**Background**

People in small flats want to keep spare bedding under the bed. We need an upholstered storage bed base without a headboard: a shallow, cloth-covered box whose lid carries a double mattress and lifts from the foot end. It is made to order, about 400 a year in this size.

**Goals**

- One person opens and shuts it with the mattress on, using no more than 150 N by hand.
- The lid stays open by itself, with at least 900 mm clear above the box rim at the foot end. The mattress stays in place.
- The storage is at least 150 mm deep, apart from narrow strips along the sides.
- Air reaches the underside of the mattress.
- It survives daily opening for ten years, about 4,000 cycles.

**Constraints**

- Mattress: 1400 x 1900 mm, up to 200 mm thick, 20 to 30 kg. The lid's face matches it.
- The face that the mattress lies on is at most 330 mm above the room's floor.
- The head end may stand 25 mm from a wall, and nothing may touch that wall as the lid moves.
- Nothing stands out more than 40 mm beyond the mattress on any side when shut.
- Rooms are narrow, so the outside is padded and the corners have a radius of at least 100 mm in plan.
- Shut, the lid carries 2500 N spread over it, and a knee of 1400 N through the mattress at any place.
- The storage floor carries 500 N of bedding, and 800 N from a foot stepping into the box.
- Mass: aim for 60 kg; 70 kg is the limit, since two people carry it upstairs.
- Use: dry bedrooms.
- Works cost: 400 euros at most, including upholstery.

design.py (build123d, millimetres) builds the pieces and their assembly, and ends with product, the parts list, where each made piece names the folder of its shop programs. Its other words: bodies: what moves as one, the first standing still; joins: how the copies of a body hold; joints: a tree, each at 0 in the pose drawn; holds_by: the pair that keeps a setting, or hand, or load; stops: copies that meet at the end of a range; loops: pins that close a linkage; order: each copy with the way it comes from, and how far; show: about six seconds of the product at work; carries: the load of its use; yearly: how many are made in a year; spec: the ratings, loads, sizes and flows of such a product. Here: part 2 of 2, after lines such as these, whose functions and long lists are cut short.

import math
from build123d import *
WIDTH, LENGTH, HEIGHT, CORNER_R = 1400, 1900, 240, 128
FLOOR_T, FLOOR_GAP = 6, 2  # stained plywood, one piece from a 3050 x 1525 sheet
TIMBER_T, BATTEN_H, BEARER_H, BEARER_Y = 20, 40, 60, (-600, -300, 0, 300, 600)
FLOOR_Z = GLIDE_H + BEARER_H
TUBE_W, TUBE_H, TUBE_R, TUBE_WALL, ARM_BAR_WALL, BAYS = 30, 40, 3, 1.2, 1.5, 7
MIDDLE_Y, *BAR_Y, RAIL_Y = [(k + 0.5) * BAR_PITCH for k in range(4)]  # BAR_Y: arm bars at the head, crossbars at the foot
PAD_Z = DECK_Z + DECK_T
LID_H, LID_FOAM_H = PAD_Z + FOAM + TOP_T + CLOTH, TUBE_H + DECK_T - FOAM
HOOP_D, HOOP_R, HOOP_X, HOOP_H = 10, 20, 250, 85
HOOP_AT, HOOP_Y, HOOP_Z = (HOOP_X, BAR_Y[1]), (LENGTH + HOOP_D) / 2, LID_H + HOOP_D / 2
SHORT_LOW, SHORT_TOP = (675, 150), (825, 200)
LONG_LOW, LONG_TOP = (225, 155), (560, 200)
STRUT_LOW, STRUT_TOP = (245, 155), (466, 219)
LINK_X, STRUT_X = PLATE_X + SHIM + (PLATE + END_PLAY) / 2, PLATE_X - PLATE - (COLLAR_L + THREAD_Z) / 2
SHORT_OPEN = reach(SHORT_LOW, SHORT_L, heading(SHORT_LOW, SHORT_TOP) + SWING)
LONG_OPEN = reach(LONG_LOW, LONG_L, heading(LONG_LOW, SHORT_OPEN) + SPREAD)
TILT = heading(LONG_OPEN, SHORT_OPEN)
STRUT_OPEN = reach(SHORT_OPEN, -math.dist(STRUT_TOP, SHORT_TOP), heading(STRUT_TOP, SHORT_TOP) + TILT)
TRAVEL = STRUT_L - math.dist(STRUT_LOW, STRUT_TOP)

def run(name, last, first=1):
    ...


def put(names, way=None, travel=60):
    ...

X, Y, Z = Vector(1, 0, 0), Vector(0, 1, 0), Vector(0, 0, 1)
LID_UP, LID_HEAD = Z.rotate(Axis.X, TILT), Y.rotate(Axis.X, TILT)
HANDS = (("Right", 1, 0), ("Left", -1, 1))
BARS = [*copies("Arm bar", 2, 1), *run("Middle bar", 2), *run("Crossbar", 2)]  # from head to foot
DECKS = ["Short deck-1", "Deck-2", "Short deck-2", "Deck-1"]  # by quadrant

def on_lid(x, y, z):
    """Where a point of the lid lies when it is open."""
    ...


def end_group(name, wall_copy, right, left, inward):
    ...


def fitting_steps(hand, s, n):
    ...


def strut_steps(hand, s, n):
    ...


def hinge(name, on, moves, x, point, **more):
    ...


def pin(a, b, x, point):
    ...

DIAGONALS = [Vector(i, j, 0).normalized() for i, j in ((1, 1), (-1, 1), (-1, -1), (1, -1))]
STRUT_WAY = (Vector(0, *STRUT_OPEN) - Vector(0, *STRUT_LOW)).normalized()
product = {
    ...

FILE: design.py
    "joints": [  # No hinge turns all round: the loops and the struts' stroke limit them, the short links to SWING
        hinge("lift", "box", "right short link", LINK_X, SHORT_LOW),
        hinge("lid", "right short link", "lid", LINK_X, SHORT_OPEN),
        hinge("left short link", "box", "left short link", -LINK_X, SHORT_LOW),
        *[joint for hand, s in (("right", 1), ("left", -1)) for joint in (
            hinge(f"{hand} long link", "box", f"{hand} long link", s * LINK_X, LONG_LOW),
            hinge(f"{hand} strut", "box", f"{hand} strut tube", s * STRUT_X, STRUT_LOW),
            {"name": f"{hand} stroke", "type": "slide", "on": f"{hand} strut tube", "moves": f"{hand} strut rod",
             "at": [s * STRUT_X, *STRUT_LOW], "axis": STRUT_WAY, "range": [-TRAVEL, 0],
             "holds_by": [f"Strut tube-{1 + (s < 0)}", f"Strut rod-{1 + (s < 0)}"]})],  # gas holds the lid open, and its weight holds it shut
    ],

    "loops": [
        pin("left short link", "lid", -LINK_X, SHORT_OPEN),
        *[loop for hand, s in (("right", 1), ("left", -1)) for loop in (
            pin(f"{hand} long link", "lid", s * LINK_X, LONG_OPEN), pin(f"{hand} strut rod", "lid", s * STRUT_X, STRUT_OPEN))],
    ],
    "stops": [
        {"joint": "right stroke", "at": 0, "between": ["Strut rod-1", "Strut tube-1"]},
        {"joint": "right stroke", "at": -TRAVEL, "between": ["Liner-1", "Box cover-1"]},
    ],
    "order": [
        end_group("head end", "End wall-1", 1, 2, -Y), end_group("foot end", "End wall-2", 4, 3, Y),
        put(["@head end"]), put(run("Side wall", 2), -Y), put(["@foot end"], -Y), put(run("T-nut", 3), X), put(run("T-nut", 6, 4), -X),
        *[put([f"Box foam-{k + 1}"], way) for k, way in enumerate(DIAGONALS)], put(["Box cover-1"], Z, 300),
        {"group": "floor frame", "steps": [
            put(run("Bearer", 5)), put(["Batten-1"], X), put(["Batten-2"], -X), put(run("Dowel", 34, 25), X), put(run("Dowel", 44, 35), -X)]},
        put(["@floor frame"], Z, 300), put(run("Wood screw", 6), -X), put(run("Wood screw", 12, 7), X),
        put(run("End batten", 2), Z, 300), put(run("Wood screw", 16, 13), -Y), put(run("Wood screw", 20, 17), Y),
        put(run("Glide", 15), -Z, 30), put(run("Glide screw", 15), -Z, 30), put(["Floor-1"], Z, 300),
        *[step for hand in HANDS for step in fitting_steps(*hand)],
        {"group": "lid cover", "steps": [put(["Top cloth-1"]), put(["Border-1"], LID_UP, 100)]},
        {"group": "loops", "steps": [put(run("Loop", 2)), put(run("Eyelet", 2), -LID_HEAD, 10)]},
        {"group": "lid", "steps": [
            put(["Frame half-1"]), put(["Frame half-2"], -LID_HEAD), put(BARS, LID_UP), put(run("Spine", BAYS), LID_UP), put(run("Bush", 4), -LID_UP),
            put(run("Rivet nut", 2), LID_HEAD, 30), put(run("Rivet nut", 4, 3), LID_UP, 30),
            *[put([name], LID_UP) for name in DECKS], put(run("Deck screw", 40), LID_UP),
            *[put([f"Lid edge foam-{k + 1}"], way.rotate(Axis.X, TILT)) for k, way in enumerate(DIAGONALS)],
            *[put([name], LID_UP) for name in run("Lid foam", 4)], put(["@lid cover"], LID_UP, 100),
            put(["@loops"], -LID_UP), put(run("Loop washer", 2), LID_HEAD, 30), put(run("Loop screw", 2), LID_HEAD, 30),
            put(["Liner-1"], -LID_UP, 100), put(run("Shim pack", 4), -LID_UP, 30)]},
        put(["@lid"], LID_UP, 300), put(run("Lid washer", 4), -LID_UP, 30), put(run("Bolt", 8, 5), -LID_UP, 40),
        *[step for hand in HANDS for step in strut_steps(*hand)],
        put(run("Spacer", 2), LID_UP), put(["Retainer-1"], LID_UP), put(run("Retainer screw", 2), LID_UP),
    ],
    "show": [{"move": {"right stroke": -TRAVEL}, "seconds": 2.5}, {"move": {"right stroke": -TRAVEL}, "seconds": 1}, {"move": {"right stroke": 0}, "seconds": 2.5}],
    "carries": [
        {"on": run("Side wall", 2) + run("End wall", 2), "newtons": 2500},  # sleepers, whom the shut lid passes on to the walls; the deck's hardest load is the knee below
        {"on": DECKS, "newtons": 300},  # mattress on the open lid
        {"on": ["Floor-1"], "newtons": 500},  # stored bedding
    ],
    "spec": {
        "size": [WIDTH, LENGTH, None], "grams": 60000,
        "loads": [
            {"on": "Short deck-1", "newtons": 1400, "way": -LID_UP, "at": on_lid(WIDTH / 4, sum(BAR_Y) / 2, PAD_Z)},  # a knee through the mattress: 28 MPa in the deck, 135 in a bar
            {"on": "Floor-1", "newtons": 800, "way": -Z, "at": [WIDTH / 4, sum(BEARER_Y[:2]) / 2, FLOOR_Z + FLOOR_T]},  # a foot in the box: 28 MPa
            {"on": "Retainer-1", "newtons": 160, "way": LID_HEAD, "at": on_lid(0, HOOP_Y, LID_H + HOOP_H)},  # a mattress of 30 kg, without friction
        ],
    },
}
